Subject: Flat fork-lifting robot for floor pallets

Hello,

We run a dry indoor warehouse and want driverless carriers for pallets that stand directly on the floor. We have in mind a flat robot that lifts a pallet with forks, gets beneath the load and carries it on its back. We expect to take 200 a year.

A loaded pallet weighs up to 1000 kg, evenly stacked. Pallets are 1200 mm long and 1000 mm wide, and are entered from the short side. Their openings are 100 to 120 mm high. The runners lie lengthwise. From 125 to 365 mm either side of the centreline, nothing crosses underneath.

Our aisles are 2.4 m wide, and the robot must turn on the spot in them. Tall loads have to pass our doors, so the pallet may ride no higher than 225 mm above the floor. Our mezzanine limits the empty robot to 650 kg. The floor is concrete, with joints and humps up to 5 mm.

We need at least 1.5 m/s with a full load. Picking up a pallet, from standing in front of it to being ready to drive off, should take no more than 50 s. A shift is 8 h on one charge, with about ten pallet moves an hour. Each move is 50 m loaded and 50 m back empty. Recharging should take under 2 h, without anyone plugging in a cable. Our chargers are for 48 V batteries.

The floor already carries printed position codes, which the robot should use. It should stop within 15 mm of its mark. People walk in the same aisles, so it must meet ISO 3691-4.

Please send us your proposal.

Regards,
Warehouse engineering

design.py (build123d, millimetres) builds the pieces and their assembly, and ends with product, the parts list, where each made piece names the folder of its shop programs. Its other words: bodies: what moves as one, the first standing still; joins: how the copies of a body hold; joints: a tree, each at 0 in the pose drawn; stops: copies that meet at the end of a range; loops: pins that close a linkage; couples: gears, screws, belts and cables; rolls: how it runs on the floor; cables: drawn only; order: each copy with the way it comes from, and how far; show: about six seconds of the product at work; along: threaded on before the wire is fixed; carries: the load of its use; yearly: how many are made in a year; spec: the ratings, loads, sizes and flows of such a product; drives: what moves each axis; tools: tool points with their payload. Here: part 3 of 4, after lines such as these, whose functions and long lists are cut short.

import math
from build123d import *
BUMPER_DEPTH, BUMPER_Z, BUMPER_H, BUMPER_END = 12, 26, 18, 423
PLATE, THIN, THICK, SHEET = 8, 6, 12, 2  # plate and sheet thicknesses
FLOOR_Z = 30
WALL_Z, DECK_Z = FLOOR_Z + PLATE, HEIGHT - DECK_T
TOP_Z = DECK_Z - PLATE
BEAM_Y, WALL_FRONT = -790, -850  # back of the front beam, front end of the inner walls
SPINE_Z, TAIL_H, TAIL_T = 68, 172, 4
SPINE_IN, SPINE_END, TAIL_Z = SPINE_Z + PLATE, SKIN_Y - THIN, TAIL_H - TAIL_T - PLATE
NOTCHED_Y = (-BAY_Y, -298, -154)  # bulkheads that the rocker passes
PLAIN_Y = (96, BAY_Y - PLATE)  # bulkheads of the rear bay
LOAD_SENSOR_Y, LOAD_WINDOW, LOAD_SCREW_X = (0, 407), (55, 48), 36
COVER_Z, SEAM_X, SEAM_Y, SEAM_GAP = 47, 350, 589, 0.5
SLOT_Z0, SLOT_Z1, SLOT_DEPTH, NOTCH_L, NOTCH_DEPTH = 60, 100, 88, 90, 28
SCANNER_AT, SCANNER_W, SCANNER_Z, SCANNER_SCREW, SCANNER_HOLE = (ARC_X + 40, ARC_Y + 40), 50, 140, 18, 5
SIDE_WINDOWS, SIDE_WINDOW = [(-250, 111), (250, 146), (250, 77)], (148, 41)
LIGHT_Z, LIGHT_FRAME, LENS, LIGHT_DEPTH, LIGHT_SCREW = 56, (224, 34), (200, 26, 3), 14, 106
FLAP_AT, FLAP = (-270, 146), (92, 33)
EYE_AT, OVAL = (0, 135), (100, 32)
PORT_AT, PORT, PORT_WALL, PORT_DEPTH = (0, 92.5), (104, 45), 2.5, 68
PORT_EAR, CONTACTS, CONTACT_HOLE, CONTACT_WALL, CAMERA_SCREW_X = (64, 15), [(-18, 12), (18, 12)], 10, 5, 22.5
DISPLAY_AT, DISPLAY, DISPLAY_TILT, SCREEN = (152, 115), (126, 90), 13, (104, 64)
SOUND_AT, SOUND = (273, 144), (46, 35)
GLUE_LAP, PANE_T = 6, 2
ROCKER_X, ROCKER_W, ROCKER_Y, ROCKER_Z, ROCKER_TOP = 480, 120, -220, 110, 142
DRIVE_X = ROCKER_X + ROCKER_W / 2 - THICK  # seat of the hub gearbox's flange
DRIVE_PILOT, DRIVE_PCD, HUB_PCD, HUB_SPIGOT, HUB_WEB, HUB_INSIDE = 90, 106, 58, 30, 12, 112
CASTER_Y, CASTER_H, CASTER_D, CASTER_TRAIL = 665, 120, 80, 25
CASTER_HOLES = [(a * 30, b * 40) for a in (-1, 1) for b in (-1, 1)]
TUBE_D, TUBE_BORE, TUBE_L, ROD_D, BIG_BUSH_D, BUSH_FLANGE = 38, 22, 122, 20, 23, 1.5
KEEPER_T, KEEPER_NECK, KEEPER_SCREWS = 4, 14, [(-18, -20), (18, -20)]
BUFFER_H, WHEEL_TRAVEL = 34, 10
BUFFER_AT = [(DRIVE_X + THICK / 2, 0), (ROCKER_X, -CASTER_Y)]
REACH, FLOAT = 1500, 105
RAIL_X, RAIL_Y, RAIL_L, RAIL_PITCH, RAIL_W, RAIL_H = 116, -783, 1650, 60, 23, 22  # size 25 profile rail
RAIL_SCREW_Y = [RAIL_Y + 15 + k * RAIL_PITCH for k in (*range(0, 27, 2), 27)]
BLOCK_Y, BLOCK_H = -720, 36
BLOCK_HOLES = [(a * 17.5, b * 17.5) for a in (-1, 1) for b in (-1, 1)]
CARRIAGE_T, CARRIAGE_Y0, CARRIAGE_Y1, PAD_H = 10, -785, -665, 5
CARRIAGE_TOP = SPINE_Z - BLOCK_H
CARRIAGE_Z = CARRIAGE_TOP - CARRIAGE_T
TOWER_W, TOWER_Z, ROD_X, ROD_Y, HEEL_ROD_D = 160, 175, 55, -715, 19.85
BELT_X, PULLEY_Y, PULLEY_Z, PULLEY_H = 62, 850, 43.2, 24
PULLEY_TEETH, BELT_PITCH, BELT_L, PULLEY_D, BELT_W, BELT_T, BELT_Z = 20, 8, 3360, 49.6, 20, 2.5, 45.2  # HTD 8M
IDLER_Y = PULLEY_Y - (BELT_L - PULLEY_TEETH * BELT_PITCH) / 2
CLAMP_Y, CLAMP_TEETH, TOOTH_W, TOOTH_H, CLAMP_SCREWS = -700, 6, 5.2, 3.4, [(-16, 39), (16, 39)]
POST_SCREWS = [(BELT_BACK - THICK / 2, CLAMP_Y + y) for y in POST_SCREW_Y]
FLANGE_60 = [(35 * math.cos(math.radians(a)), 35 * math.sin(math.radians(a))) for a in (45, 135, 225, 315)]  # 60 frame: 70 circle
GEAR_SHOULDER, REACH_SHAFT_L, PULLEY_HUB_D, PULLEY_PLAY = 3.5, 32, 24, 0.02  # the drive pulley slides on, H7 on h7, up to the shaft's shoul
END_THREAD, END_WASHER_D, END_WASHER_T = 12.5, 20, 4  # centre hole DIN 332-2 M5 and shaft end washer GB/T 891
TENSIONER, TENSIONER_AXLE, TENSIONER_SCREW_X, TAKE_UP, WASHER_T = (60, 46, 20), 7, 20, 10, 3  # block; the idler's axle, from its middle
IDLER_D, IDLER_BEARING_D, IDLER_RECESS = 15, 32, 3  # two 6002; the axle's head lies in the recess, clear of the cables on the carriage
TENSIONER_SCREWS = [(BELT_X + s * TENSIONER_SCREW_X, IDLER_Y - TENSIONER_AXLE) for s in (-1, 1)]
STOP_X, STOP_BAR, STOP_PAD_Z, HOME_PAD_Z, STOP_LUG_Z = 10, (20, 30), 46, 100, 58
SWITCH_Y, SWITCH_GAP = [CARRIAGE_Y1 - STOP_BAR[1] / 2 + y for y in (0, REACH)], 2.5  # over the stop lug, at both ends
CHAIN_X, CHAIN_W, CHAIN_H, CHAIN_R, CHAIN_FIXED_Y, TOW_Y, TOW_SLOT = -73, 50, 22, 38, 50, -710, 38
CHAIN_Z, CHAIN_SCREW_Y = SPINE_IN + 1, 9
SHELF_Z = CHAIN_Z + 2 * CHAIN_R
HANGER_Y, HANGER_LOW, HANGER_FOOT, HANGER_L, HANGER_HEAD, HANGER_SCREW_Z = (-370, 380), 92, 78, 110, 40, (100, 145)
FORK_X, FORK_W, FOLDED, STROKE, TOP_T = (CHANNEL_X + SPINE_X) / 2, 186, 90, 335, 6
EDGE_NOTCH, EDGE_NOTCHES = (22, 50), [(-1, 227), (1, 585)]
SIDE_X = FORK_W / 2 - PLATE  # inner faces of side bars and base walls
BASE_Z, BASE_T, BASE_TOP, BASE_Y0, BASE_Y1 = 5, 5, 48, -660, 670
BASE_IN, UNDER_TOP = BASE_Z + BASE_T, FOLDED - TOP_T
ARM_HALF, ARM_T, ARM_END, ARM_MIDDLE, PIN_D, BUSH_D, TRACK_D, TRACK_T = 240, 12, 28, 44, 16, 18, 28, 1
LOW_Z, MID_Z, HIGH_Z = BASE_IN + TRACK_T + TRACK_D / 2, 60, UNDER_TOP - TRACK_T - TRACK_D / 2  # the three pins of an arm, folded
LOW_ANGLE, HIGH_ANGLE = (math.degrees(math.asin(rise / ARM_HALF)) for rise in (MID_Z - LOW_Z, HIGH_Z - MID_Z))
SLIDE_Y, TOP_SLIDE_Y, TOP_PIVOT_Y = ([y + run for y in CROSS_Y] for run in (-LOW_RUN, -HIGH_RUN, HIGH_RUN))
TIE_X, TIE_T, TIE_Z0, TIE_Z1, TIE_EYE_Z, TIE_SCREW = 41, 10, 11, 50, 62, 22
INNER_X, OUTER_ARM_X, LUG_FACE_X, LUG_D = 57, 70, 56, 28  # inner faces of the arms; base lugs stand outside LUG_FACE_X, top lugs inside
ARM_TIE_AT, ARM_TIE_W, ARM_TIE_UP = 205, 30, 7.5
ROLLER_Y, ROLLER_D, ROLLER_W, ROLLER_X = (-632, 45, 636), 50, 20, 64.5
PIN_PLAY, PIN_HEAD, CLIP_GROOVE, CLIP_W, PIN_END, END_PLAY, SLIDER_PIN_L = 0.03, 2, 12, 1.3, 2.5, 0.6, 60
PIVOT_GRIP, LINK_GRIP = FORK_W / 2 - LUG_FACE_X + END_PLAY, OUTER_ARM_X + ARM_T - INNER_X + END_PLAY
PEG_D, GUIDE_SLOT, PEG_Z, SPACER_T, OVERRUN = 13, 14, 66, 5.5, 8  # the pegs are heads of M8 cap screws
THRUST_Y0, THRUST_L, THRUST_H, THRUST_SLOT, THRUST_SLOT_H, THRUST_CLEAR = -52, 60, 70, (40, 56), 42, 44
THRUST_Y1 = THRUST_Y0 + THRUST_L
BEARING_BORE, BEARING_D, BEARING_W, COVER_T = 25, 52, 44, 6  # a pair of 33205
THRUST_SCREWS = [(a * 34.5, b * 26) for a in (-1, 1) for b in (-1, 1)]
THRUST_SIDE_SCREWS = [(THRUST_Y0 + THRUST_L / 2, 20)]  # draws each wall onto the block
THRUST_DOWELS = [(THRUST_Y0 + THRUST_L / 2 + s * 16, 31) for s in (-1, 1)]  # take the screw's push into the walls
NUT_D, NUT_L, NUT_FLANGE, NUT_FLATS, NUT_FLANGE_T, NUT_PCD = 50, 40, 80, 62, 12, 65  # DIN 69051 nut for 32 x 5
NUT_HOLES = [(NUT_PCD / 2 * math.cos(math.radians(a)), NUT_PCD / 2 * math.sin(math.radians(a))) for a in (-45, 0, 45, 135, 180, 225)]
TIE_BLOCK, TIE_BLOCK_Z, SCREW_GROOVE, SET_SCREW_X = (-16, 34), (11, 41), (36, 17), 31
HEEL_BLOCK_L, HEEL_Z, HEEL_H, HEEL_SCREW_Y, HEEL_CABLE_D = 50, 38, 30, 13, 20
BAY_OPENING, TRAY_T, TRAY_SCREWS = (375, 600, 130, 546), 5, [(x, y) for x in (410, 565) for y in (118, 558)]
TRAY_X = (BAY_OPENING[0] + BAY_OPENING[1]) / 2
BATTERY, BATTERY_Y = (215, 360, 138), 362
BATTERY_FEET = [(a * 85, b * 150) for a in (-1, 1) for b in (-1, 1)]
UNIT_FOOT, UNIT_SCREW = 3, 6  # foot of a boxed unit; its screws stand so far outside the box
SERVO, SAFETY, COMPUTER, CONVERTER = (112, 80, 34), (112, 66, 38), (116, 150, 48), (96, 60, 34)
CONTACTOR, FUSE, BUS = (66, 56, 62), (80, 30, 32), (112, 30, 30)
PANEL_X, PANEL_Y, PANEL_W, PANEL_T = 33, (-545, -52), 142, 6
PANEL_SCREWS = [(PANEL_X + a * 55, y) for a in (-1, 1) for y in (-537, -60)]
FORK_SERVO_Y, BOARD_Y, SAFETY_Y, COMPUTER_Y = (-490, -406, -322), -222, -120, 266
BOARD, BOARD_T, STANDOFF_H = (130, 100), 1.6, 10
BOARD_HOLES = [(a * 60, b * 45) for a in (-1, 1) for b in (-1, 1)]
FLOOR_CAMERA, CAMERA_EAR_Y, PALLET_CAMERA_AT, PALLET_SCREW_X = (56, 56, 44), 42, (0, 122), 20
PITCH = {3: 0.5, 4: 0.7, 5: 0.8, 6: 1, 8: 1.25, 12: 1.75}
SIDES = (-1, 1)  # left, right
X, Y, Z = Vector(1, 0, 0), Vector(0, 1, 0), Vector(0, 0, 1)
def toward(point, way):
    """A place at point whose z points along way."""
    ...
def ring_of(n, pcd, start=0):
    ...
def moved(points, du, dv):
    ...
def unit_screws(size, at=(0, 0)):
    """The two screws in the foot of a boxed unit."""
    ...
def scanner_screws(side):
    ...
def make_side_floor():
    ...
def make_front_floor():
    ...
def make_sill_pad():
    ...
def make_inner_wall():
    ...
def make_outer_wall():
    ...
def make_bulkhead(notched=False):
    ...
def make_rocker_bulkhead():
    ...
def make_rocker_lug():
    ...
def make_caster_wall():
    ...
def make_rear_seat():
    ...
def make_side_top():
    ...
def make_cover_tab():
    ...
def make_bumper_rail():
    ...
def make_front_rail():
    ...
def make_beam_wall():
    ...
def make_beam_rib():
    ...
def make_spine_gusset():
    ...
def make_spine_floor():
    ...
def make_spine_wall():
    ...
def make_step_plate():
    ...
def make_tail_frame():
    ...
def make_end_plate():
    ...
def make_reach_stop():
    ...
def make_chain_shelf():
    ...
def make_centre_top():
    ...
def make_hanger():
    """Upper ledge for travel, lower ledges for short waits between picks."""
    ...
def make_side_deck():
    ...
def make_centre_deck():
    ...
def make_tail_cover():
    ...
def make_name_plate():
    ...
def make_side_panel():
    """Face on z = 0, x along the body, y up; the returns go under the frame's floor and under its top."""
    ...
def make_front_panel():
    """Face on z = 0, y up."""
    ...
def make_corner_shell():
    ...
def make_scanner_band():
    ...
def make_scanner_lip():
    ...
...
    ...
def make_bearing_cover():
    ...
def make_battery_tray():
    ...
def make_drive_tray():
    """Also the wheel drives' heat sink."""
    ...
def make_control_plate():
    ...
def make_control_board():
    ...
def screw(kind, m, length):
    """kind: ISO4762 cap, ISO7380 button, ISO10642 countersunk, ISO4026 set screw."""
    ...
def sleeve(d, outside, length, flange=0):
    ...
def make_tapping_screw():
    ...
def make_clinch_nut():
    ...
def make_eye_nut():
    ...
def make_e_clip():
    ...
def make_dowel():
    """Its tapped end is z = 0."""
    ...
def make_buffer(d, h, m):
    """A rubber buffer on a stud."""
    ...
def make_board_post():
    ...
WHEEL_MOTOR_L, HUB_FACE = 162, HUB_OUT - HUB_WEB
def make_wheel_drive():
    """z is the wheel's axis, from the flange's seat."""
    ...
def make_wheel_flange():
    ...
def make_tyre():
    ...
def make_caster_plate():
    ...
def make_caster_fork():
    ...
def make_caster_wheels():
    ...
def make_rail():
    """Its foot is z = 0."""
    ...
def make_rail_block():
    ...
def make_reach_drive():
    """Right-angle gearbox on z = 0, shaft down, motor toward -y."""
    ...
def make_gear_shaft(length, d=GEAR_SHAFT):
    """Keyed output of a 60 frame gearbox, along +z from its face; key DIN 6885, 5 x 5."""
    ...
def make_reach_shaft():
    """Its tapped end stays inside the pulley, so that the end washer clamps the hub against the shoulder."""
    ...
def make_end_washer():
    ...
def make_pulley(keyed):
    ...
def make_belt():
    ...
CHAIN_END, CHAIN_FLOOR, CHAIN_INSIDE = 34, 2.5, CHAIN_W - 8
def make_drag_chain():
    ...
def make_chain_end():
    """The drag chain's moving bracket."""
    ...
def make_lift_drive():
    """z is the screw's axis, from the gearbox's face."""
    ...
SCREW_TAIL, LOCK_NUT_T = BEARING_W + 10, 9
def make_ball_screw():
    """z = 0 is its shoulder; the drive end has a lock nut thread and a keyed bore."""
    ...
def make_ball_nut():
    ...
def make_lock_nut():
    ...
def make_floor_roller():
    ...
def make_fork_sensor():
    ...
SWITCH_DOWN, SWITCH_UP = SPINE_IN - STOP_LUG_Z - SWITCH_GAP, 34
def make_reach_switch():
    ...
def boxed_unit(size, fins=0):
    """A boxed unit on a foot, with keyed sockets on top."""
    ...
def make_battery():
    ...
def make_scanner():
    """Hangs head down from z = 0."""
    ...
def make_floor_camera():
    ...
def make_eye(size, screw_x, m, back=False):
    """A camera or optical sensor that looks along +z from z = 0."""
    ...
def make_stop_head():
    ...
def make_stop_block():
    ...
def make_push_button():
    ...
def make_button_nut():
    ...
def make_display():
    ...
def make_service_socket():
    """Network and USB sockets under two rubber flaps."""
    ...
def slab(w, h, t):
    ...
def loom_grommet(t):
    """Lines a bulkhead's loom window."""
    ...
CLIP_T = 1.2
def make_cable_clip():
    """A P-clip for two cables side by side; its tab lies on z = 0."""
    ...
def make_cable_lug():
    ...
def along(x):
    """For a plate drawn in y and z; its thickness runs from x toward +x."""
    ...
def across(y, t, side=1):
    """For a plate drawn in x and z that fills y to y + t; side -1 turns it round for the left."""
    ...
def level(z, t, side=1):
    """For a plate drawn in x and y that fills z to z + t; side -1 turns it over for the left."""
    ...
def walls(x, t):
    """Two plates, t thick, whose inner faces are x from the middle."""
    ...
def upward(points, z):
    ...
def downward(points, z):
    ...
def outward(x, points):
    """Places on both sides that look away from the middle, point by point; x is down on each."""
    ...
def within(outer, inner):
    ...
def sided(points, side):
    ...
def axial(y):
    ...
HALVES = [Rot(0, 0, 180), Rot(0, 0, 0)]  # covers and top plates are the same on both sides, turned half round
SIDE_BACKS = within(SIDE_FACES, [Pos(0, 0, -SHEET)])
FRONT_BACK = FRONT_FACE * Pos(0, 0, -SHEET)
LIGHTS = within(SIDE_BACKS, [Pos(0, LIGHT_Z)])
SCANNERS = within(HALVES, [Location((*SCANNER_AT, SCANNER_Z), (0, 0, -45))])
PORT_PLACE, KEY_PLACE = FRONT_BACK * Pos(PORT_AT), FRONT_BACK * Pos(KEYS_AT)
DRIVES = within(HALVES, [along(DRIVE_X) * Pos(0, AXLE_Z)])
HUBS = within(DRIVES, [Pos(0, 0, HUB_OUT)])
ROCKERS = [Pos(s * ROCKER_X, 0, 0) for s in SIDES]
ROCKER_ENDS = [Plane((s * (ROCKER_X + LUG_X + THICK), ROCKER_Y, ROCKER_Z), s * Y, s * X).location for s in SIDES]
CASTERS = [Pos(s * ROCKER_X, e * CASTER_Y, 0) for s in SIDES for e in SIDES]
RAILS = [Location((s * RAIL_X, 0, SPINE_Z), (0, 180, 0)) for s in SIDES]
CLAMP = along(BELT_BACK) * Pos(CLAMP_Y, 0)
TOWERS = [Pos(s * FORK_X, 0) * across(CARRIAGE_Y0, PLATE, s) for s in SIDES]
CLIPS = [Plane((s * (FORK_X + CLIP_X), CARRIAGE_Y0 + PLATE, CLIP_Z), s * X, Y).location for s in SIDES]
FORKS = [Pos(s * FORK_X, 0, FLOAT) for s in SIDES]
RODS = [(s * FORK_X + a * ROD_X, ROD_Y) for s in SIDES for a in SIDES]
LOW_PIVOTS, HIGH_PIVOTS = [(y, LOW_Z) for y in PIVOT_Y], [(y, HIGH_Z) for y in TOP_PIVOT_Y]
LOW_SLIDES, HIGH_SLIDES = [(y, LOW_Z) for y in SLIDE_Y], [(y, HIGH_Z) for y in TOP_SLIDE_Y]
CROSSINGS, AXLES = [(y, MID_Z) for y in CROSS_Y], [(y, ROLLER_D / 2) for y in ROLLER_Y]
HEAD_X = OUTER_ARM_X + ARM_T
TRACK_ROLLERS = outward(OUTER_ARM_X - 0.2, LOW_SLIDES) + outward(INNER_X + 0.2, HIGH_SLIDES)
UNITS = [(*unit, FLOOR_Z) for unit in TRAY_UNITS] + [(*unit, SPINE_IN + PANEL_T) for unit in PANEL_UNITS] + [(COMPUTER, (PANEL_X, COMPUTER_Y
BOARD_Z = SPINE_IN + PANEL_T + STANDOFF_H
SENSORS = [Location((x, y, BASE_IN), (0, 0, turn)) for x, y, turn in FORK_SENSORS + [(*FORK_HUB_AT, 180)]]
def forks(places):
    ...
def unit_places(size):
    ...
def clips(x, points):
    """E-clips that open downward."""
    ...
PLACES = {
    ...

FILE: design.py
    "Notch liner": within(SIDE_BACKS, [Location((SEAM_Y - SEAM_GAP, (SLOT_Z0 + SLOT_Z1) / 2), 180)]) + [FRONT_BACK * Pos(SEAM_GAP - SEAM_X, (SLOT_Z0 + SLOT_Z1) / 2)],
    "Side window": within(SIDE_BACKS, upward(SIDE_WINDOWS, 0)),
    "Antenna": within(SIDE_BACKS, upward(SIDE_WINDOWS[1:2], -PANE_T)),
    "Light housing": LIGHTS,
    "Light lens": within(LIGHTS, [Pos(0, 0, SHEET - LENS[2])]),
    "Light board": within(LIGHTS, [Pos(0, 0, SHEET - LIGHT_DEPTH - BOARD_T)]),
    "Light screw": within(LIGHTS, downward([(s * LIGHT_SCREW, 0) for s in SIDES], SHEET - LIGHT_DEPTH - BOARD_T)),
    "Service socket": [FRONT_BACK * Pos(FLAP_AT)],
    "Key plate": [KEY_PLACE],
    "Push button": within([KEY_PLACE], upward(key_points(), 0)),
    "Button nut": within([KEY_PLACE], upward(key_points(), -SHEET)),
    "Camera window": [FRONT_BACK * Pos(EYE_AT)],
    "Display bezel": [FRONT_BACK * Pos(DISPLAY_AT)],
    "Display": [FRONT_BACK * Pos(DISPLAY_AT) * DISPLAY_FACE * Pos(0, 0, -2)],
    "Sound grille": [FRONT_BACK * Pos(SOUND_AT)],
    "Speaker": [FRONT_BACK * Pos(*SOUND_AT, -PANE_T)],
    "Charge port": [PORT_PLACE],
    "Port screw": within([PORT_PLACE], upward([(s * PORT_EAR[0], PORT_EAR[1]) for s in SIDES], 5 - PORT_L)),
    "Charge contact": within([PORT_PLACE], upward(CONTACTS, -PORT_DEPTH)),
    "Contact lug": within([PORT_PLACE], upward(CONTACTS, -PORT_DEPTH - CONTACT_STEM)),
    "Contact screw": within([PORT_PLACE], downward(CONTACTS, -PORT_DEPTH - CONTACT_STEM - 2)),
    "Depth camera": [FRONT_BACK * Pos(*EYE_AT, -4)],
    "Depth camera screw": within([FRONT_BACK * Pos(EYE_AT)], downward([(s * CAMERA_SCREW_X, 0) for s in SIDES], -CAMERA_RIB - 4)),
    "Scanner block": SCANNERS,
    "Scanner": SCANNERS,
    "Scanner screw": within(HALVES, upward(scanner_screws(1), DECK_Z)),
    "Front bumper": [Pos(0, 0, BUMPER_Z + BUMPER_H / 2)],
    "Rear bumper": [level(BUMPER_Z + BUMPER_H / 2, 0, s) for s in SIDES],
    # running gear
    "Rocker beam": walls(DRIVE_X, THICK),
    "Rocker cheek": walls(ROCKER_X - ROCKER_W / 2, THICK),
    "Rocker tube": within(ROCKERS, [toward((0, ROCKER_Y, ROCKER_Z), X)]),
    "Rocker seat": within(ROCKERS, [Pos(0, -CASTER_Y, CASTER_H)]),
    "Rocker bush": within(ROCKERS, outward(TUBE_L / 2 - ROCKER_BUSH_L, [(ROCKER_Y, ROCKER_Z)])),
    "Rocker pin": ROCKER_ENDS,
    "Keeper": ROCKER_ENDS,
    "Keeper screw": within(ROCKER_ENDS, upward(KEEPER_SCREWS, KEEPER_T)),
    "Rocker buffer": [place for s in SIDES for place in downward(sided(BUFFER_AT, s), TOP_Z)],
    "Wheel drive": DRIVES,
    "Wheel flange": DRIVES,
    "Drive screw": within(DRIVES, upward(ring_of(6, DRIVE_PCD), THICK)),
    "Wheel hub": HUBS,
    "Tyre": HUBS,
    "Wheel screw": within(HUBS, upward(ring_of(6, HUB_PCD), 0)),
    "Caster plate": CASTERS,
    "Caster fork": CASTERS,
    "Caster wheels": within(CASTERS, [toward((0, CASTER_TRAIL, CASTER_D / 2), X)]),
    "Caster screw": within(CASTERS, upward(CASTER_HOLES, CASTER_H + THICK)),
    # reach
    "Rail": within(RAILS, [Pos(0, RAIL_Y)]),
    "Rail screw": within(RAILS, [Pos(0, y, RAIL_H - 9) for y in RAIL_SCREW_Y]),
    "Rail block": within(RAILS, [Pos(0, BLOCK_Y)]),
    "Block screw": downward([h for s in SIDES for h in moved(BLOCK_HOLES, s * RAIL_X, BLOCK_Y)], CARRIAGE_Z),
    "Reach drive": [Pos(BELT_X, PULLEY_Y, SPINE_IN)],
    "Reach shaft": [Location((BELT_X, PULLEY_Y, SPINE_IN), (0, 180, 0))],
    "Reach screw": downward(moved(FLANGE_60, BELT_X, PULLEY_Y), SPINE_Z),
    "Drive pulley": [Pos(BELT_X, PULLEY_Y, PULLEY_Z)],
    "Pulley washer": downward([(BELT_X, PULLEY_Y)], PULLEY_Z),
    "Pulley screw": downward([(BELT_X, PULLEY_Y)], PULLEY_Z - END_WASHER_T),
    "Idler pulley": [Pos(BELT_X, IDLER_Y, PULLEY_Z)],
    "Idler axle": downward([(BELT_X, IDLER_Y)], PULLEY_Z + IDLER_RECESS),
    "Idler clip": [Location((BELT_X, IDLER_Y, SPINE_IN + TENSIONER[2] + 0.02), (0, 0, -90))],
    "Tensioner": [Pos(BELT_X, IDLER_Y - TENSIONER_AXLE, SPINE_IN)],
    "Tensioner washer": upward(TENSIONER_SCREWS, SPINE_IN + TENSIONER[2]),
    "Tensioner screw": upward(TENSIONER_SCREWS, SPINE_IN + TENSIONER[2] + WASHER_T),
    "Jack screw": [toward((BELT_X, BEAM_Y - THICK, SPINE_IN + TENSIONER[2] / 2), -Y)],
    "Belt": [Pos(BELT_X, (PULLEY_Y + IDLER_Y) / 2, BELT_Z)],
    "Reach buffer": [toward((s * FORK_X, BEAM_Y, HOME_PAD_Z), Y) for s in SIDES] + [toward((STOP_X, CARRIAGE_Y1 + REACH + PAD_H, STOP_PAD_Z), -Y)],
    "Reach switch": [Pos(STOP_X, y, SPINE_IN) for y in SWITCH_Y],
    "Carriage plate": [level(CARRIAGE_Z, CARRIAGE_T)],
    "Tower back": TOWERS,
    "Cable clip": CLIPS,
    "Clip screw": within(CLIPS, [Pos(0, 0, CLIP_T)]),
    "Tower cap": [Pos(s * FORK_X, 0, TOWER_Z) for s in SIDES],
    "Belt post": [CLAMP * Pos(0, 0, -THICK)],
    "Post screw": downward(POST_SCREWS, CARRIAGE_Z),
    "Belt clamp": [CLAMP],
    "Clamp screw": within([CLAMP], downward(CLAMP_SCREWS, -THICK)),
    "Stop lug": [Pos(STOP_X, SWITCH_Y[0], CARRIAGE_TOP)],
    "Tow post": [Pos(CHAIN_X, TOW_Y, CARRIAGE_TOP)],
    "Drag chain": [Pos(CHAIN_X, 0)],
    "Chain end": [Pos(CHAIN_X, TOW_Y, CHAIN_Z)],
    "Chain screw": [Pos(CHAIN_X, y + s * CHAIN_SCREW_Y, z + CHAIN_FLOOR) for y, z in ((TOW_Y, CHAIN_Z), (CHAIN_FIXED_Y, SHELF_Z)) for s in SIDES],
    "Heel rod": upward(RODS, CARRIAGE_TOP),
    "Rod screw": downward(RODS, CARRIAGE_Z) + upward(RODS, TOWER_Z + PLATE),
    # forks
    "Base floor": forks([level(BASE_Z, BASE_T)]),
    "Base wall left": forks([along(-SIDE_X)]),
    "Base wall right": forks([along(SIDE_X)]),
    "Nose plate": forks([across(BASE_Y1 - PLATE, PLATE)]),
    "Pivot lug": forks([wall * Pos(at) for at in LOW_PIVOTS + AXLES for wall in walls(LUG_FACE_X, PLATE)]),
    "Base track": forks([Pos(x, y, BASE_IN) for y in SLIDE_Y for x in (-HEAD_X, OUTER_ARM_X)]),
    "Heel block": forks([Pos(0, ROD_Y, HEEL_Z)]),
    "Heel bush": forks([Pos(s * ROD_X, ROD_Y, HEEL_Z) for s in SIDES]),
    "Heel grommet": forks([toward((0, ROD_Y - HEEL_BLOCK_L / 2 + 10, HEEL_Z + HEEL_H / 2), -Y)]),
    "Heel screw": forks(outward(FORK_W / 2, HEEL_SCREWS)),
    "Floor roller": forks(outward(ROLLER_X, AXLES)),
    "Pivot pin": forks(outward(FORK_W / 2, LOW_PIVOTS + AXLES)),
    "E-clip": forks(clips(FORK_W / 2 - PIVOT_GRIP, LOW_PIVOTS + AXLES) + clips(HEAD_X - LINK_GRIP, CROSSINGS + HIGH_SLIDES)),
    "Spacer": forks(outward(LUG_FACE_X + PLATE + 0.2, LOW_PIVOTS) + outward(TIE_X + TIE_T + 0.2, LOW_SLIDES)),
    "Inner arm": forks([wall * Location(at, LOW_ANGLE) for at in CROSSINGS for wall in walls(INNER_X, ARM_T)]),
    "Outer arm": forks([wall * Location(at, 180 - LOW_ANGLE) for at in CROSSINGS for wall in walls(OUTER_ARM_X, ARM_T)]),
    "Inner tie": forks([Location((0, *at), (HIGH_ANGLE, 0, 0)) * Pos(0, ARM_TIE_AT, ARM_TIE_UP) for at in CROSSINGS]),
    "Outer tie": forks([Location((0, *at), (-HIGH_ANGLE, 0, 0)) * Pos(0, -ARM_TIE_AT, ARM_TIE_UP) for at in CROSSINGS]),
    "Arm bush": forks(outward(INNER_X, LOW_SLIDES + CROSSINGS + HIGH_PIVOTS) + outward(OUTER_ARM_X, LOW_PIVOTS)),
    "Track roller": forks(TRACK_ROLLERS),
    "Roller bush": forks(TRACK_ROLLERS),
    "Link pin": forks(outward(HEAD_X, CROSSINGS + HIGH_SLIDES)),
    "Slider pin": forks(outward(HEAD_X, LOW_SLIDES)),
    "Set screw": forks(downward([(s * SET_SCREW_X, y) for y in SLIDE_Y for s in SIDES], LOW_Z - (PIN_D - PIN_PLAY) / 2 - 5)),
    "Guide peg": forks(outward(HEAD_X + PIN_HEAD, LOW_SLIDES + HIGH_SLIDES)),
    "Tie bar left": forks([along(-TIE_X)]),
    "Tie bar right": forks([along(TIE_X)]),
    "Tie screw": forks(outward(TIE_X + TIE_T, TIE_SCREWS)),
    "Tie block": forks([Pos(0, *at) for at in LOW_SLIDES]),
    "Nut block": forks([axial(NUT_Y0)]),
    "Ball nut": forks([axial(NUT_Y0)]),
    "Nut screw": forks(within([axial(NUT_Y0)], downward(NUT_HOLES, -NUT_FLANGE_T))),
    "Ball screw": forks([axial(THRUST_Y1)]),
    "Thrust block": forks([axial(THRUST_Y1)]),
    "Thrust screw": forks(outward(FORK_W / 2, THRUST_SIDE_SCREWS)),
    "Thrust dowel": forks(outward(FORK_W / 2, THRUST_DOWELS)),
    "Bearing cone": forks([axial(THRUST_Y1 - BEARING_W)]),
    "Bearing cup": forks([axial(THRUST_Y1 - BEARING_W)]),
    "Lock nut": forks([axial(THRUST_Y1 - BEARING_W)]),
    "Bearing cover": forks([axial(THRUST_Y1)]),
    "Cover screw": forks(within([axial(THRUST_Y1)], upward(THRUST_SCREWS, COVER_T))),
    "Lift drive": forks([axial(THRUST_Y0)]),
    "Lift shaft": forks([axial(THRUST_Y0)]),
    "Gearbox screw": forks(within([axial(THRUST_Y0)], downward(THRUST_SCREWS, -8))),
    "Lift switch": forks(SENSORS[:2]),
    "Tip sensor": forks(SENSORS[2:3]),
    "Sensor hub": forks(SENSORS[3:]),
    "Sensor screw": forks(within(SENSORS, upward(sensor_screws(0, 0), 6))),
    "Heel plate": forks([level(UNDER_TOP, TOP_T)]),
    "Tip plate": forks([level(UNDER_TOP, TOP_T)]),
    "Edge pad": [FORKS[0] * Pos(s * (FORK_W - EDGE_NOTCH[0]) / 2, y, UNDER_TOP) for s, y in EDGE_NOTCHES],
    "Side bar": forks(walls(SIDE_X, PLATE)),
    "Top lug": forks([wall * Location(at, 180) for at in HIGH_PIVOTS for wall in walls(LUG_FACE_X - THICK, THICK)]),
    "Top track": forks([Pos(x, y, UNDER_TOP - TRACK_T) for y in TOP_SLIDE_Y for x in (-INNER_X - ARM_T, INNER_X)]),
    "Top pin": forks(outward(LUG_FACE_X, HIGH_PIVOTS)),
    "Hanger peg": forks(outward(FORK_W / 2, [(y, PEG_Z) for y in HANGER_Y])),
    # electrics
    "Front grommet": [across(y, THICK, s) for s in SIDES for y in NOTCHED_Y],
    "Rear grommet": [across(y, PLATE, s) for s in SIDES for y in PLAIN_Y],
    "Battery tray": [level(FLOOR_Z - TRAY_T, TRAY_T, -1)],

    "Battery": [Pos(-TRAY_X, BATTERY_Y, FLOOR_Z)],
    "Battery screw": downward(moved(BATTERY_FEET, -TRAY_X, BATTERY_Y), FLOOR_Z - TRAY_T),
    "Drive tray": [level(FLOOR_Z - THIN, THIN)],
    "Tray screw": downward(sided(TRAY_SCREWS, -1), FLOOR_Z - TRAY_T) + downward(TRAY_SCREWS, FLOOR_Z - THIN),
    "Control plate": [level(SPINE_IN, PANEL_T)],
    "Plate screw": upward(PANEL_SCREWS, SPINE_IN + PANEL_T),
    "Servo drive": unit_places(SERVO),
    "Bus block": unit_places(BUS),
    "Main fuse": unit_places(FUSE),
    "Contactor": unit_places(CONTACTOR),
    "Converter": unit_places(CONVERTER),
    "Safety controller": unit_places(SAFETY),
    "Computer": unit_places(COMPUTER),
    "Unit screw": [place for size, at, z in UNITS for place in upward(unit_screws(size, at), z + UNIT_FOOT)] + upward([(0, s * CAMERA_EAR_Y) for s in SIDES], SPINE_IN + UNIT_FOOT),
    "Board post": upward(moved(BOARD_HOLES, PANEL_X, BOARD_Y), SPINE_IN + PANEL_T),
    "Control board": [Pos(PANEL_X, BOARD_Y, BOARD_Z)],
    "Board screw": upward(moved(BOARD_HOLES, PANEL_X, BOARD_Y), BOARD_Z + BOARD_T),
    "Floor camera": [Pos(0, 0, SPINE_IN)],
    "Load sensor": [Pos(0, y, TOP_Z) for y in LOAD_SENSOR_Y],
    "Load sensor screw": upward([(s * LOAD_SCREW_X, y) for y in LOAD_SENSOR_Y for s in SIDES], DECK_Z),
    "Pallet camera": [across(SPINE_END, THIN, -1) * Pos(PALLET_CAMERA_AT)],
    "Pallet camera screw": within([across(SPINE_END, THIN, -1) * Pos(PALLET_CAMERA_AT)], upward([(s * PALLET_SCREW_X, 0) for s in SIDES], THIN)),
}

SCREWS = {
    "Hanger screw": ("ISO10642", 6, 16), "Deck screw": ("ISO10642", 8, 16), "Tail screw": ("ISO10642", 5, 12), "Panel screw": ("ISO10642", 5, 12),
    "Sill screw": ("ISO7380", 5, 10), "Ear screw": ("ISO10642", 5, 16), "Boss screw": ("ISO4762", 6, 16), "Port screw": ("ISO4762", 5, 16),
    "Contact screw": ("ISO4762", 6, 10), "Depth camera screw": ("ISO4762", 3, 10), "Scanner screw": ("ISO10642", 4, 60), "Keeper screw": ("ISO4762", 6, 16),
    "Drive screw": ("ISO4762", 6, 20), "Wheel screw": ("ISO10642", 8, 20), "Caster screw": ("ISO4762", 8, 20), "Rail screw": ("ISO4762", 6, 20),
    "Block screw": ("ISO10642", 6, 16), "Reach screw": ("ISO10642", 5, 16), "Jack screw": ("ISO4762", 6, 30), "Clamp screw": ("ISO10642", 5, 20),
    "Chain screw": ("ISO7380", 4, 8), "Rod screw": ("ISO10642", 8, 20), "Heel screw": ("ISO10642", 8, 20), "Set screw": ("ISO4026", 6, 5),
    "Tie screw": ("ISO10642", 8, 20), "Nut screw": ("ISO4762", 8, 25), "Thrust screw": ("ISO10642", 8, 25), "Cover screw": ("ISO4762", 5, 16),
    "Gearbox screw": ("ISO4762", 5, 16), "Sensor screw": ("ISO4762", 3, 10), "Battery screw": ("ISO10642", 6, 12), "Tray screw": ("ISO7380", 6, 12),
    "Plate screw": ("ISO4762", 5, 12), "Unit screw": ("ISO4762", 4, 8), "Board screw": ("ISO4762", 3, 6), "Load sensor screw": ("ISO10642", 4, 12),
    "Pallet camera screw": ("ISO10642", 4, 12), "Pad screw": ("ISO7380", 5, 25), "Tensioner screw": ("ISO4762", 6, 30), "Clip screw": ("ISO7380", 4, 8),
    "Guide peg": ("ISO4762", 8, 12), "Hanger peg": ("ISO4762", 8, 8), "Post screw": ("ISO10642", 6, 20), "Pulley screw": ("ISO10642", 5, 12),
}


def placed(name, piece=None):
    """Every copy of a piece; a screw needs only its name."""
    piece = screw(*SCREWS[name]) if piece is None else piece
    return [place * piece for place in PLACES[name]]


if __name__ == "__main__":
    assembly = Compound(children=[
        *placed("Side floor", make_side_floor()),  # Side floor
        *placed("Front floor", make_front_floor()),  # Front floor
        *placed("Sill pad", make_sill_pad()),  # Sill pad
        *placed("Inner wall", make_inner_wall()),  # Inner wall
        *placed("Outer wall", make_outer_wall()),  # Outer wall
        *placed("Rocker bulkhead", make_rocker_bulkhead()),  # Rocker bulkhead
        *placed("Bulkhead", make_bulkhead()),  # Bulkhead
        *placed("Rocker lug", make_rocker_lug()),  # Rocker lug
        *placed("Caster wall", make_caster_wall()),  # Caster wall
        *placed("Rear seat", make_rear_seat()),  # Rear seat
        *placed("Side top", make_side_top()),  # Side top
        *placed("Cover tab", make_cover_tab()),  # Cover tab
        *placed("Bumper rail", make_bumper_rail()),  # Bumper rail
        *placed("Front rail", make_front_rail()),  # Front rail
        *placed("Beam wall", make_beam_wall()),  # Beam wall
        *placed("Beam rib", make_beam_rib()),  # Beam rib
        *placed("Spine gusset", make_spine_gusset()),  # Spine gusset
        *placed("Spine floor", make_spine_floor()),  # Spine floor
        *placed("Spine wall", make_spine_wall()),  # Spine wall
        *placed("Step plate", make_step_plate()),  # Step plate
        *placed("Tail frame", make_tail_frame()),  # Tail frame
        *placed("End plate", make_end_plate()),  # End plate
        *placed("Reach stop", make_reach_stop()),  # Reach stop
        *placed("Chain shelf", make_chain_shelf()),  # Chain shelf
        *placed("Centre top", make_centre_top()),  # Centre top
        *placed("Eye nut", make_eye_nut()),  # Eye nut
        *placed("Hanger", make_hanger()),  # Hanger
        *placed("Hanger screw"),  # Hanger screw
        *placed("Side deck", make_side_deck()),  # Side deck
        *placed("Centre deck", make_centre_deck()),  # Centre deck
        *placed("Deck screw"),  # Deck screw
        *placed("Tail cover", make_tail_cover()),  # Tail cover
        *placed("Tail screw"),  # Tail screw
        *placed("Name plate", make_name_plate()),  # Name plate
        *placed("Side panel", make_side_panel()),  # Side panel
        *placed("Front panel", make_front_panel()),  # Front panel
        *placed("Clinch nut", make_clinch_nut()),  # Clinch nut
        *placed("Panel screw"),  # Panel screw
        *placed("Sill screw"),  # Sill screw
        *placed("Pad screw"),  # Pad screw
        *placed("Corner shell", make_corner_shell()),  # Corner shell
        *placed("Scanner band", make_scanner_band()),  # Scanner band
        *placed("Scanner lip", make_scanner_lip()),  # Scanner lip
        *placed("Slot plate", make_slot_plate()),  # Slot plate
        *placed("Slot wall", make_slot_wall()),  # Slot wall
        *placed("Stop cup", make_stop_cup()),  # Stop cup
        *placed("Cover ear", make_cover_ear()),  # Cover ear
        *placed("Ear screw"),  # Ear screw
        *placed("Cover boss", make_cover_boss()),  # Cover boss
        *placed("Boss screw"),  # Boss screw
        *placed("Stop button", make_stop_head()),  # Stop button
        *placed("Stop contact", make_stop_block()),  # Stop contact
        *placed("Notch liner", make_notch_liner()),  # Notch liner
        *placed("Side window", make_side_window()),  # Side window
        *placed("Antenna", slab(100, 25, 3)),  # Antenna
        *placed("Light housing", make_light_housing()),  # Light housing
        *placed("Light lens", make_light_lens()),  # Light lens
        *placed("Light board", make_light_board()),  # Light board
        *placed("Light screw", make_tapping_screw()),  # Light screw
        *placed("Service socket", make_service_socket()),  # Service socket
        *placed("Key plate", make_key_plate()),  # Key plate
        *placed("Push button", make_push_button()),  # Push button
        *placed("Button nut", make_button_nut()),  # Button nut
        *placed("Camera window", make_camera_window()),  # Camera window
        *placed("Display bezel", make_display_bezel()),  # Display bezel
        *placed("Display", make_display()),  # Display
        *placed("Sound grille", make_sound_grille()),  # Sound grille
        *placed("Speaker", slab(44, 32, 14)),  # Speaker
        *placed("Charge port", make_charge_port()),  # Charge port
        *placed("Port screw"),  # Port screw
        *placed("Charge contact", make_charge_contact()),  # Charge contact
        *placed("Contact lug", make_cable_lug()),  # Contact lug
        *placed("Contact screw"),  # Contact screw
        *placed("Depth camera", make_eye((90, 25, 25), CAMERA_SCREW_X, 3, back=True)),  # Depth camera
        *placed("Depth camera screw"),  # Depth camera screw
        *placed("Scanner block", make_scanner_block()),  # Scanner block
        *placed("Scanner", make_scanner()),  # Scanner
        *placed("Scanner screw"),  # Scanner screw
        *placed("Front bumper", make_front_bumper()),  # Front bumper
        *placed("Rear bumper", make_rear_bumper()),  # Rear bumper
        *placed("Rocker beam", make_rocker_beam()),  # Rocker beam
        *placed("Rocker cheek", make_rocker_cheek()),  # Rocker cheek
        *placed("Rocker tube", make_rocker_tube()),  # Rocker tube
        *placed("Rocker seat", make_rocker_seat()),  # Rocker seat
        *placed("Rocker bush", sleeve(ROD_D, BIG_BUSH_D, ROCKER_BUSH_L, 30)),  # Rocker bush
        *placed("Rocker pin", make_rocker_pin()),  # Rocker pin
        *placed("Keeper", make_keeper()),  # Keeper
        *placed("Keeper screw"),  # Keeper screw
        *placed("Rocker buffer", make_buffer(30, BUFFER_H, 8)),  # Rocker buffer
        *placed("Wheel drive", make_wheel_drive()),  # Wheel drive
        *placed("Wheel flange", make_wheel_flange()),  # Wheel flange
        *placed("Drive screw"),  # Drive screw
        *placed("Wheel hub", make_wheel_hub()),  # Wheel hub
        *placed("Tyre", make_tyre()),  # Tyre
        *placed("Wheel screw"),  # Wheel screw
        *placed("Caster plate", make_caster_plate()),  # Caster plate
        *placed("Caster fork", make_caster_fork()),  # Caster fork
        *placed("Caster wheels", make_caster_wheels()),  # Caster wheels
        *placed("Caster screw"),  # Caster screw
        *placed("Rail", make_rail()),  # Rail
        *placed("Rail screw"),  # Rail screw
        *placed("Rail block", make_rail_block()),  # Rail block
        *placed("Block screw"),  # Block screw
        *placed("Reach drive", make_reach_drive()),  # Reach drive
        *placed("Reach shaft", make_reach_shaft()),  # Reach shaft
        *placed("Reach screw"),  # Reach screw
        *placed("Drive pulley", make_pulley(keyed=True)),  # Drive pulley
        *placed("Pulley washer", make_end_washer()),  # Pulley washer
        *placed("Pulley screw"),  # Pulley screw
        *placed("Idler pulley", make_pulley(keyed=False)),  # Idler pulley
        *placed("Idler axle", make_idler_axle()),  # Idler axle
        *placed("Idler clip", make_e_clip()),  # Idler clip
        *placed("Tensioner", make_tensioner()),  # Tensioner
        *placed("Tensioner washer", sleeve(6.4, 17, WASHER_T)),  # Tensioner washer
        *placed("Tensioner screw"),  # Tensioner screw
        *placed("Jack screw"),  # Jack screw
        *placed("Belt", make_belt()),  # Belt
        *placed("Reach buffer", make_buffer(20, PAD_H, 6)),  # Reach buffer
        *placed("Reach switch", make_reach_switch()),  # Reach switch
        *placed("Carriage plate", make_carriage_plate()),  # Carriage plate
        *placed("Tower back", make_tower_back()),  # Tower back
        *placed("Cable clip", make_cable_clip()),  # Cable clip
        *placed("Clip screw"),  # Clip screw
        *placed("Tower cap", make_tower_cap()),  # Tower cap
        *placed("Belt post", make_belt_post()),  # Belt post
        *placed("Post screw"),  # Post screw
        *placed("Belt clamp", make_belt_clamp()),  # Belt clamp
        *placed("Clamp screw"),  # Clamp screw
        *placed("Stop lug", make_stop_lug()),  # Stop lug
        *placed("Tow post", make_tow_post()),  # Tow post
        *placed("Drag chain", make_drag_chain()),  # Drag chain
        *placed("Chain end", make_chain_end()),  # Chain end
        *placed("Chain screw"),  # Chain screw
        *placed("Heel rod", make_heel_rod()),  # Heel rod
        *placed("Rod screw"),  # Rod screw
        *placed("Base floor", make_base_floor()),  # Base floor
        *placed("Base wall left", make_base_wall_left()),  # Base wall left
        *placed("Base wall right", make_base_wall_right()),  # Base wall right
        *placed("Nose plate", make_nose_plate()),  # Nose plate
        *placed("Pivot lug", make_pivot_lug()),  # Pivot lug
        *placed("Base track", make_base_track()),  # Base track
        *placed("Heel block", make_heel_block()),  # Heel block
        *placed("Heel bush", sleeve(ROD_D, BIG_BUSH_D, HEEL_H)),  # Heel bush
        *placed("Heel grommet", sleeve(HEEL_CABLE_D - 4, HEEL_CABLE_D, 10, HEEL_CABLE_D + 4)),  # Heel grommet
        *placed("Heel screw"),  # Heel screw
        *placed("Floor roller", make_floor_roller()),  # Floor roller
        *placed("Pivot pin", make_pivot_pin()),  # Pivot pin
        *placed("E-clip", make_e_clip()),  # E-clip
        *placed("Spacer", make_spacer()),  # Spacer
        *placed("Inner arm", make_inner_arm()),  # Inner arm
        *placed("Outer arm", make_outer_arm()),  # Outer arm
        *placed("Inner tie", make_inner_tie()),  # Inner tie
        *placed("Outer tie", make_outer_tie()),  # Outer tie
        *placed("Arm bush", sleeve(PIN_D, BUSH_D, ARM_T)),  # Arm bush
        *placed("Track roller", make_track_roller()),  # Track roller
        *placed("Roller bush", sleeve(PIN_D, BUSH_D, TRACK_W)),  # Roller bush
        *placed("Link pin", make_link_pin()),  # Link pin
        *placed("Slider pin", make_slider_pin()),  # Slider pin
        *placed("Set screw"),  # Set screw
        *placed("Guide peg"),  # Guide peg
        *placed("Tie bar left", make_tie_bar_left()),  # Tie bar left
        *placed("Tie bar right", make_tie_bar_right()),  # Tie bar right
        *placed("Tie screw"),  # Tie screw
        *placed("Tie block", make_tie_block()),  # Tie block
        *placed("Nut block", make_nut_block()),  # Nut block
        *placed("Ball nut", make_ball_nut()),  # Ball nut
        *placed("Nut screw"),  # Nut screw
        *placed("Ball screw", make_ball_screw()),  # Ball screw
        *placed("Thrust block", make_thrust_block()),  # Thrust block
        *placed("Thrust screw"),  # Thrust screw
        *placed("Thrust dowel", make_dowel()),  # Thrust dowel
        *placed("Bearing cone", sleeve(BEARING_BORE, 39, BEARING_W)),  # Bearing cone
        *placed("Bearing cup", sleeve(39.04, BEARING_D, BEARING_W)),  # Bearing cup
        *placed("Lock nut", make_lock_nut()),  # Lock nut
        *placed("Bearing cover", make_bearing_cover()),  # Bearing cover
        *placed("Cover screw"),  # Cover screw
        *placed("Lift drive", make_lift_drive()),  # Lift drive
        *placed("Lift shaft", make_gear_shaft(30)),  # Lift shaft
        *placed("Gearbox screw"),  # Gearbox screw
        *placed("Lift switch", make_fork_sensor()),  # Lift switch
        *placed("Tip sensor", make_fork_sensor()),  # Tip sensor
        *placed("Sensor hub", make_fork_sensor()),  # Sensor hub
        *placed("Sensor screw"),  # Sensor screw
        *placed("Heel plate", make_heel_plate()),  # Heel plate
        *placed("Tip plate", make_tip_plate()),  # Tip plate
        *placed("Edge pad", make_edge_pad()),  # Edge pad
        *placed("Side bar", make_side_bar()),  # Side bar
        *placed("Top lug", make_top_lug()),  # Top lug
        *placed("Top track", make_top_track()),  # Top track
        *placed("Top pin", make_top_pin()),  # Top pin
        *placed("Hanger peg"),  # Hanger peg
        *placed("Front grommet", loom_grommet(THICK)),  # Front grommet
        *placed("Rear grommet", loom_grommet(PLATE)),  # Rear grommet
        *placed("Battery tray", make_battery_tray()),  # Battery tray
        *placed("Battery", make_battery()),  # Battery
        *placed("Battery screw"),  # Battery screw
        *placed("Drive tray", make_drive_tray()),  # Drive tray
        *placed("Tray screw"),  # Tray screw
        *placed("Control plate", make_control_plate()),  # Control plate
        *placed("Plate screw"),  # Plate screw
        *placed("Servo drive", boxed_unit(SERVO, fins=3)),  # Servo drive
        *placed("Bus block", boxed_unit(BUS)),  # Bus block
        *placed("Main fuse", boxed_unit(FUSE)),  # Main fuse
        *placed("Contactor", boxed_unit(CONTACTOR)),  # Contactor
        *placed("Converter", boxed_unit(CONVERTER, fins=2)),  # Converter
        *placed("Safety controller", boxed_unit(SAFETY)),  # Safety controller
        *placed("Computer", boxed_unit(COMPUTER, fins=6)),  # Computer
        *placed("Unit screw"),  # Unit screw
        *placed("Board post", make_board_post()),  # Board post
        *placed("Control board", make_control_board()),  # Control board
        *placed("Board screw"),  # Board screw
        *placed("Floor camera", make_floor_camera()),  # Floor camera
        *placed("Load sensor", make_eye((84, 46, 26), LOAD_SCREW_X, 4)),  # Load sensor
        *placed("Load sensor screw"),  # Load sensor screw
        *placed("Pallet camera", make_eye((52, 30, 30), PALLET_SCREW_X, 4)),  # Pallet camera
        *placed("Pallet camera screw"),  # Pallet camera screw
    ])


# ---------------------------------------------------------------- the product
def each(name, *picks):
    """Names of a piece's copies: all, or those picked, counted from 0."""
    return [f"{name}-{k + 1}" for k in picks or range(len(PLACES[name]))]


def every(*names):
    return [copy for name in names for copy in each(name)]


def half(k, name, *picks):
    """Names of the copies on the left (k = 0) or on the right (k = 1)."""
    n = len(PLACES[name]) // 2
    return each(name, *[k * n + i for i in picks or range(n)])


def halves(k, *names):
    return [copy for name in names for copy in half(k, name)]


def joined(how, many, few):
    """Joins each of many to the one of few that its share of the list belongs to."""
    many, few = (each(v) if isinstance(v, str) else v for v in (many, few))
    return [[copy, few[k * len(few) // len(many)], how] for k, copy in enumerate(many)]


def place_of(copy):
    name, _, number = copy.rpartition("-")
    return PLACES[name][int(number) - 1]


def axis_of(copy):
    return [round(v, 4) + 0.0 for v in place_of(copy).z_axis.direction]


def put(copies, way=None, travel=250, **more):
    copies = each(copies) if isinstance(copies, str) else copies
    return [{"put": copies, **({"from": list(way), "travel": travel} if way else {}), **more}]


def driven(copies, travel=None, sign=1):
    """Screws, pins and bushes, each along its own axis."""
    copies = each(copies) if isinstance(copies, str) else copies
    travel = travel or SCREWS[copies[0].rpartition("-")[0]][2] + 2
    ways = sorted({tuple(axis_of(copy)) for copy in copies})
    return [step for way in ways for step in put([copy for copy in copies if tuple(axis_of(copy)) == way], [sign * v for v in way], travel)]


def built(name, steps, way=None, travel=250, **more):
    """A group that is built aside and then put in."""
    return [{"group": name, "steps": steps}] + put(["@" + name], way, travel, **more)


def thread(d, a, b, male=False, pitch=None):
    return {"male": male, "d": d, "pitch": pitch or PITCH[d], "from": list(a), "to": list(b)}


def threads(d, points, z0, z1):
    return [thread(d, (u, v, z0), (u, v, z1)) for u, v in points]


def stud(d, z0, z1, male=True, pitch=None):
    return [thread(d, (0, 0, z0), (0, 0, z1), male, pitch)]


def made(material, finish, *names):
    return {name: {"folder": name.lower().replace(" ", "_"), "material": material, "finish": finish} for name in names}


def bought(what, finish, material, grams, threads=None):
    return {"bought": what, "finish": finish, "material": material, "grams": grams, **({"threads": threads} if threads else {})}


WHEEL_DRIVE = "wheel servo 48 V 1000 W with brake, encoder and sealed planetary hub gearbox 14:1"
REACH_DRIVE = "servo 48 V 400 W with brake, absolute encoder and right-angle planetary gearbox 20:1"
LIFT_DRIVE = "servo 48 V 750 W with brake of at least 2.4 N m, absolute encoder and planetary gearbox 15:1"
CASTER = "twin-wheel swivel castor 80 mm, 500 kg"
GUIDE = "profile rail guide size 25, 1650 long, with low block"
BALL_SCREW = "ball screw 32 x 5 with flanged nut DIN 69051, ends machined"
DRAG_CHAIN = "drag chain 50 x 22, R38, with end brackets"
THRUST_BEARING = "paired tapered roller bearings 33205, 25 x 52 x 44"
STOP_BUTTON = "emergency stop button 22 mm, two NC contacts 24 V 2 A"
PUSH_BUTTON = "push button 16 mm 24 V 1 A"
BLACK = "#1c1c1c plastic"

PIECES = {
    **made("structural steel S355", "#1c1c1c paint", "Side floor", "Front floor", "Sill pad", "Beam rib", "Spine gusset", "Inner wall", "Outer wall", "Rocker bulkhead",
           "Bulkhead", "Rocker lug", "Caster wall", "Rear seat", "Side top", "Cover tab", "Bumper rail", "Front rail", "Beam wall", "Spine floor", "Spine wall",
           "Step plate", "Tail frame", "End plate", "Reach stop", "Chain shelf", "Centre top", "Rocker beam", "Rocker cheek", "Rocker tube", "Rocker seat",
           "Carriage plate", "Tower back", "Tower cap", "Stop lug", "Tow post", "Base floor", "Base wall left", "Base wall right", "Nose plate", "Pivot lug", "Top lug",
           "Side bar", "Inner arm", "Outer arm", "Inner tie", "Outer tie", "Battery tray"),
    **made("structural steel S355", "#989898 paint", "Side deck", "Centre deck", "Tail cover", "Heel plate", "Tip plate"),
    **made("steel DC01", "#2c2c2c paint", "Side panel", "Front panel"),
    **made("steel DC01", "#262626 paint", "Key plate"),
    **made("steel DC01", "#ff7f1e paint", "Corner shell", "Scanner band", "Scanner lip", "Slot plate", "Slot wall", "Stop cup"),
    **made("mild steel S235", "#ff7f1e paint", "Cover ear", "Cover boss"),
    **made("aluminium 5052-H32", "aluminium", "Name plate", "Drive tray", "Control plate"),
    **made("aluminium 6061-T6", "black anodised aluminium", "Scanner block"),
    **made("PA12", "#383838 plastic", "Notch liner", "Display bezel", "Charge port"),
    **made("PA12", "#1c1c1c plastic", "Light housing"),
    **made("acrylic", "#222222 plastic", "Side window", "Camera window", "Sound grille"),
    **made("acrylic", "#38d820 plastic", "Light lens"),
    **made("ABS", "#b4b4b4 plastic", "Edge pad"),
    **made("FR4", "green", "Light board", "Control board"),
    **made("copper", "silver", "Charge contact"),
    **made("wear steel 450 HB", "blackened steel", "Hanger"),
    **made("structural steel S355", "zinc steel", "Keeper"),
    **made("alloy steel 42CrMo4", "steel", "Rocker pin", "Top pin", "Slider pin"),  # the slider pins are nitrided
    **made("spring steel", "steel", "Top track", "Base track"),
    **made("case-hardening steel 16MnCr5", "steel", "Pivot pin", "Link pin"),
    **made("alloy steel 42CrMo4", "blackened steel", "Tie bar left", "Tie bar right"),
    **made("bearing steel 100Cr6", "steel", "Track roller"),
    **made("acetal (POM)", "black plastic", "Spacer"),
    **made("hardened shaft steel", "steel", "Heel rod"),
    **made("steel C45", "blackened steel", "Wheel hub", "Heel block", "Tie block", "Nut block", "Thrust block", "Tensioner", "Belt clamp", "Belt post"),
    **made("structural steel S355", "blackened steel", "Bearing cover"),
    **made("case-hardening steel 16MnCr5", "steel", "Idler axle"),
    **{name: {"bought": f"{kind} M{m}x{length}"} for name, (kind, m, length) in SCREWS.items()},
    "Deck screw": {"bought": "ISO10642 M8x16", "finish": "zinc steel"},
    "Clinch nut": {"bought": "CLINCH M5"},
    "Light screw": {"bought": "TAPPING 2.9x9.5"},
    "E-clip": {"bought": "DIN6799 12"},
    "Idler clip": {"bought": "DIN6799 12"},
    "Eye nut": {"bought": "ISO4032 M12", "finish": "steel"},
    "Tensioner washer": bought("heavy washer DIN 7349 M6, 6.4 x 17 x 3", "zinc steel", "steel", 5),
    "Board post": bought("hexagon spacer M3 x 10, male-female", "brass", "brass", 2, stud(3, 0, -5.5) + stud(3, STANDOFF_H, STANDOFF_H - 7, False)),
    "Arm bush": bought("wrapped dry plain bush ISO 3547 16 x 18 x 12", "bronze", "bronze", 5),
    "Roller bush": bought("wrapped dry plain bush ISO 3547 16 x 18 x 12", "bronze", "bronze", 5),
    "Heel bush": bought("wrapped dry plain bush ISO 3547 20 x 23 x 30", "bronze", "bronze", 23),
    "Rocker bush": bought("flanged dry plain bush ISO 3547 20 x 23 x 21.5", "bronze", "bronze", 20),
    "Floor roller": bought("polyurethane roller 50 x 20 on sealed needle bearing, 150 kg", "#b0452a plastic", "polyurethane on steel", 170),
    "Rocker buffer": bought("rubber buffer 30 x 34, stud M8 cut to 7", "black rubber", "rubber", 45, stud(8, 0, -7)),
    "Reach buffer": bought("rubber buffer 20 x 5, stud M6 cut to 7", "black rubber", "rubber", 8, stud(6, 0, -7)),
    "Wheel drive": bought(WHEEL_DRIVE, "#2a2a2a paint", "steel", 7200, threads(6, ring_of(6, DRIVE_PCD), 0, -10)),
    "Wheel flange": bought(WHEEL_DRIVE, "steel", "steel", 950, threads(8, ring_of(6, HUB_PCD), HUB_FACE, HUB_FACE - 10)),
    "Tyre": bought("cast polyurethane tread 160 x 50 x 130, 93 Shore A, bonded to the hub", "#3a3a3a plastic", "polyurethane", 420),
    "Caster plate": bought(CASTER, "zinc steel", "steel", 570, threads(8, CASTER_HOLES, CASTER_H, CASTER_H - PLATE)),
    "Caster fork": bought(CASTER, "zinc steel", "steel", 880),
    "Caster wheels": bought(CASTER, "#3a3a3a plastic", "polyurethane on steel", 1100),
    "Rail": bought(GUIDE, "steel", "steel", 5300),
    "Rail block": bought(GUIDE, "steel", "steel", 450, threads(6, BLOCK_HOLES, BLOCK_H, BLOCK_H - 8)),
    "Reach drive": bought(REACH_DRIVE, "#2a2a2a paint", "steel", 3500, threads(5, FLANGE_60, 0, 12)),
    "Reach shaft": bought(REACH_DRIVE, "steel", "steel", 90, stud(5, REACH_SHAFT_L, REACH_SHAFT_L - END_THREAD, False)),
    "Drive pulley": bought("timing pulley HTD 8M, 20 teeth, keyed bore 14", "steel", "steel", 300),
    "Pulley washer": bought("shaft end washer GB/T 891, 20 x 4, countersunk for M5", "blackened steel", "steel", 9),
    "Idler pulley": bought("idler pulley HTD 8M, 20 teeth, on two ball bearings 6002", "aluminium", "aluminium", 150),
    "Belt": bought("timing belt HTD 3360-8M, 20 wide", "black rubber", "rubber", 440),
    "Drag chain": bought(DRAG_CHAIN, BLACK, "PA6", 430),
    "Chain end": bought(DRAG_CHAIN, BLACK, "PA6", 15),
    "Reach switch": bought("inductive switch M12 x 50, 24 V, 4 mm range, with lock nut", "nickel", "brass", 30, stud(12, 0, -SWITCH_DOWN, pitch=1)),
    "Lift drive": bought(LIFT_DRIVE, "#2a2a2a paint", "steel", 3900),
    "Lift shaft": bought(LIFT_DRIVE, "steel", "steel", 85),
    "Ball screw": bought(BALL_SCREW, "steel", "steel", 1850, stud(BEARING_BORE, -BEARING_W, -SCREW_TAIL, pitch=1.5)),
    "Ball nut": bought(BALL_SCREW, "steel", "steel", 620),
    "Thrust dowel": bought("hardened dowel pin ISO 8735 12 x 28, with extraction thread", "steel", "steel", 22),
    "Bearing cone": bought(THRUST_BEARING, "steel", "steel", 270),
    "Bearing cup": bought(THRUST_BEARING, "steel", "steel", 180),
    "Lock nut": bought("self-locking shaft nut KMK5, M25 x 1.5", "blackened steel", "steel", 32, stud(BEARING_BORE, 0, -LOCK_NUT_T, False, 1.5)),
    "Lift switch": bought("inductive limit switch 24 V, flat, 4 mm range", "#e0b020 plastic", "PBT", 12),
    "Tip sensor": bought("photoelectric sensor 24 V", BLACK, "PBT", 12),
    "Sensor hub": bought("sensor junction box, 3 ports, 24 V", BLACK, "PBT", 12),
    "Battery": bought("LiFePO4 battery 48 V 45 Ah with BMS, protection, thermistor and 125 A fuse inside", "#24486e paint", "steel", 22000, threads(6, BATTERY_FEET, 0, 12)),
    "Servo drive": bought("servo drive 48 V 30 A, 90 A peak, with CAN, brake output and safe torque off", "#303438 paint", "aluminium", 480),
    "Bus block": bought("two-pole distribution block 48 V 150 A", BLACK, "PA6", 220),
    "Main fuse": bought("fuse 100 A 80 V in holder, with 10 A branch fuse", BLACK, "PA6", 110),
    "Contactor": bought("contactor 48 V 150 A with precharge, coil 24 V", BLACK, "PA6", 430),
    "Converter": bought("DC-DC converter 48 V to 24 V 240 W", "aluminium", "aluminium", 380),
    "Safety controller": bought("two-channel safety controller 24 V", "#e8c414 plastic", "PC", 290),
    "Computer": bought("navigation computer 24 V 30 W with radio, inertial sensor and Ethernet switch", "aluminium", "aluminium", 1100),
    "Floor camera": bought("code-reading camera with ring light 24 V", BLACK, "aluminium", 210),
    "Load sensor": bought("upward optical load sensor 24 V", "#0c0c0c plastic", "PC", 110, threads(4, [(s * LOAD_SCREW_X, 0) for s in SIDES], 0, -8)),
    "Pallet camera": bought("pallet camera 24 V", BLACK, "aluminium", 90, threads(4, [(s * PALLET_SCREW_X, 0) for s in SIDES], 0, -8)),
    "Depth camera": bought("depth camera 5 V", BLACK, "aluminium", 75, threads(3, [(s * CAMERA_SCREW_X, 0) for s in SIDES], -25, -17)),
    "Scanner": bought("safety laser scanner 270 degrees 24 V", "#2a2a2a plastic", "PC", 190, threads(4, [(s * SCANNER_SCREW, 0) for s in SIDES], 0, -8)),
    "Stop button": bought(STOP_BUTTON, "#f01820 plastic", "PC", 20, stud(22, 0, -14, pitch=1.5)),
    "Stop contact": bought(STOP_BUTTON, BLACK, "PA6", 30, stud(22, 0, -14, False, 1.5)),
    "Push button": bought(PUSH_BUTTON, "stainless steel", "stainless steel", 14, stud(16, 0, -16, pitch=1)),
    "Button nut": bought("panel nut M16 x 1", "nickel", "brass", 3, stud(16, 0, -3, False, 1)),
    "Display": bought("touch display 4.3 inch 24 V", "#484848 plastic", "glass", 110),
    "Speaker": bought("speaker 8 ohm 3 W", BLACK, "ABS", 25),
    "Service socket": bought("panel socket for network and USB with rubber flaps", "#242424 plastic", "PA6", 50),
    "Antenna": bought("adhesive patch antenna 2.4 and 5 GHz", BLACK, "ABS", 10),
    "Front grommet": bought("rectangular grommet 42 x 40 for 12 mm plate", "black rubber", "rubber EPDM", 6),
    "Rear grommet": bought("rectangular grommet 42 x 40 for 8 mm plate", "black rubber", "rubber EPDM", 5),
    "Heel grommet": bought("push-in cable grommet 20 x 16", "black rubber", "rubber EPDM", 2),
    "Cable clip": bought("P-clip 13 x 7, for M4", BLACK, "PA6", 1),
    "Contact lug": bought("cable lug 10 mm2, M6", "tin", "copper", 6),
    "Front bumper": bought("rubber safety edge 18 x 12, 2.2 m, with adhesive back", "#303030 rubber", "rubber", 420),
    "Rear bumper": bought("rubber safety edge 18 x 12, 0.75 m, with adhesive back", "#303030 rubber", "rubber", 140),
}
PIECES["Top pin"]["threads"], PIECES["Top lug"]["threads"] = stud(8, -RELIEF, -THICK), stud(8, 0, THICK, False)

# Screws, pegs and top pins go in with medium threadlocker, save those in plastic and on the charge contacts.
SHELLS = ["Scanner band-1", "Corner shell-1", "Corner shell-2", "Scanner band-2"]
JOINS = [
    # frame, rockers, carriage: MAG fillet welds; the butt seams under the decks are dressed flush
    *joined("weld", "Side floor", "Front floor"), *joined("weld", "Inner wall", "Side floor"), *joined("weld", "Outer wall", "Side floor"),
    *[j for wall in ("Rocker bulkhead", "Bulkhead") for other in ("Inner wall", "Side floor", "Outer wall", "Side top") for j in joined("weld", wall, other)],
    *joined("weld", "Caster wall", "Inner wall"), *joined("weld", "Caster wall", "Side floor"), *joined("weld", "Rear seat", "Caster wall"),
    *joined("weld", "Rear seat", "Inner wall"), *joined("weld", "Rear seat", each("Bulkhead", 1, 3)),
    *joined("weld", "Rocker lug", each("Rocker bulkhead", 1, 4)), *joined("weld", "Rocker lug", each("Rocker bulkhead", 2, 5)), *joined("weld", "Rocker lug", "Side top"),
    *joined("weld", "Side top", "Inner wall"), *joined("weld", "Side top", "Outer wall"), *joined("weld", "Cover tab", "Side top"),
    *joined("weld", "Bumper rail", "Side floor"), *joined("weld", "Front rail", "Front floor"),
    *joined("weld", "Beam wall", "Front floor"), *joined("weld", "Inner wall", "Beam wall"), *joined("weld", "Spine floor", "Beam wall"),
    *joined("weld", "Beam rib", "Beam wall"), *joined("weld", "Beam rib", "Front floor"), *joined("weld", "Spine gusset", "Beam wall"), *joined("weld", "Spine gusset", "Spine floor"),
    *joined("weld", "Sill pad", "Front floor"), *joined("weld", "Eye nut", "Centre top"),
    *[j for other in ("Spine floor", "Beam wall", "Step plate", "Tail frame", "End plate", "Centre top") for j in joined("weld", "Spine wall", other)],
    *joined("weld", "End plate", "Spine floor"), *joined("weld", "Reach stop", "Spine floor"), *joined("weld", "Chain shelf", ["Spine wall-1"]),
    *joined("weld", "Centre top", "Beam wall"), *joined("weld", "Step plate", "Centre top"), *joined("weld", "Caster wall", "Side top"), *joined("weld", "Side top", "Centre top"),
    *[j for plate in ("Rocker beam", "Rocker cheek") for other in ("Rocker tube", "Rocker seat") for j in joined("weld", plate, other)],
    *[j for name in ("Tower back", "Stop lug", "Tow post") for j in joined("weld", name, "Carriage plate")], *joined("weld", "Tower cap", "Tower back"),
    # corner covers: TIG, from inside
    *joined("weld", "Stop cup", SHELLS), *joined("weld", "Cover ear", SHELLS), *joined("weld", "Cover boss", SHELLS),
    *joined("weld", each("Slot plate", 0, 2), "Scanner lip"), *joined("weld", each("Slot plate", 1, 3), "Scanner band"),
    *joined("weld", "Slot wall", each("Slot plate", 0, 2)), *joined("weld", "Slot wall", each("Slot plate", 1, 3)),
    # panels: polyurethane adhesive; antennas, name plate and bumpers have adhesive backs
    *joined("press", each("Clinch nut")[:8], "Side panel"), *joined("press", each("Clinch nut")[8:], "Front panel"),
    *joined("glue", "Notch liner", every("Side panel", "Front panel")), *joined("glue", "Side window", "Side panel"), *joined("glue", "Light housing", "Side panel"),
    *joined("glue", "Light lens", "Light housing"), *joined("glue", "Antenna", each("Side window", 1, 4)),
    *[j for name in ("Service socket", "Key plate", "Camera window", "Display bezel", "Sound grille") for j in joined("glue", name, "Front panel")],
    *joined("glue", "Display", "Display bezel"), *joined("glue", "Speaker", "Sound grille"), *joined("glue", "Name plate", "Centre top"),
    *joined("glue", ["Front rail-1"] + each("Bumper rail", 0, 2), "Front bumper"), *joined("glue", "Rear bumper", each("Bumper rail", 1, 3)),
    *joined("press", "Charge contact", "Charge port"),  # knurled stems
    # running gear; a wheel maker casts the tread onto the primed hub
    *joined("press", "Rocker bush", "Rocker tube"), *joined("glue", "Tyre", "Wheel hub"),
    # forks; the tracks are bonded with epoxy onto bare steel
    *joined("glue", "Base track", "Base floor"), *joined("press", "Heel grommet", "Heel block"),
    *joined("press", "Thrust dowel", "Thrust block"),
    *joined("press", "Heel bush", "Heel block"), *joined("press", "Roller bush", "Track roller"), *joined("glue", "Edge pad", each("Side bar", 0, 1)),
    *[j for name in ("Base wall left", "Base wall right", "Nose plate") for j in joined("weld", name, "Base floor")],
    *joined("weld", "Nose plate", "Base wall left"), *joined("weld", "Nose plate", "Base wall right"),
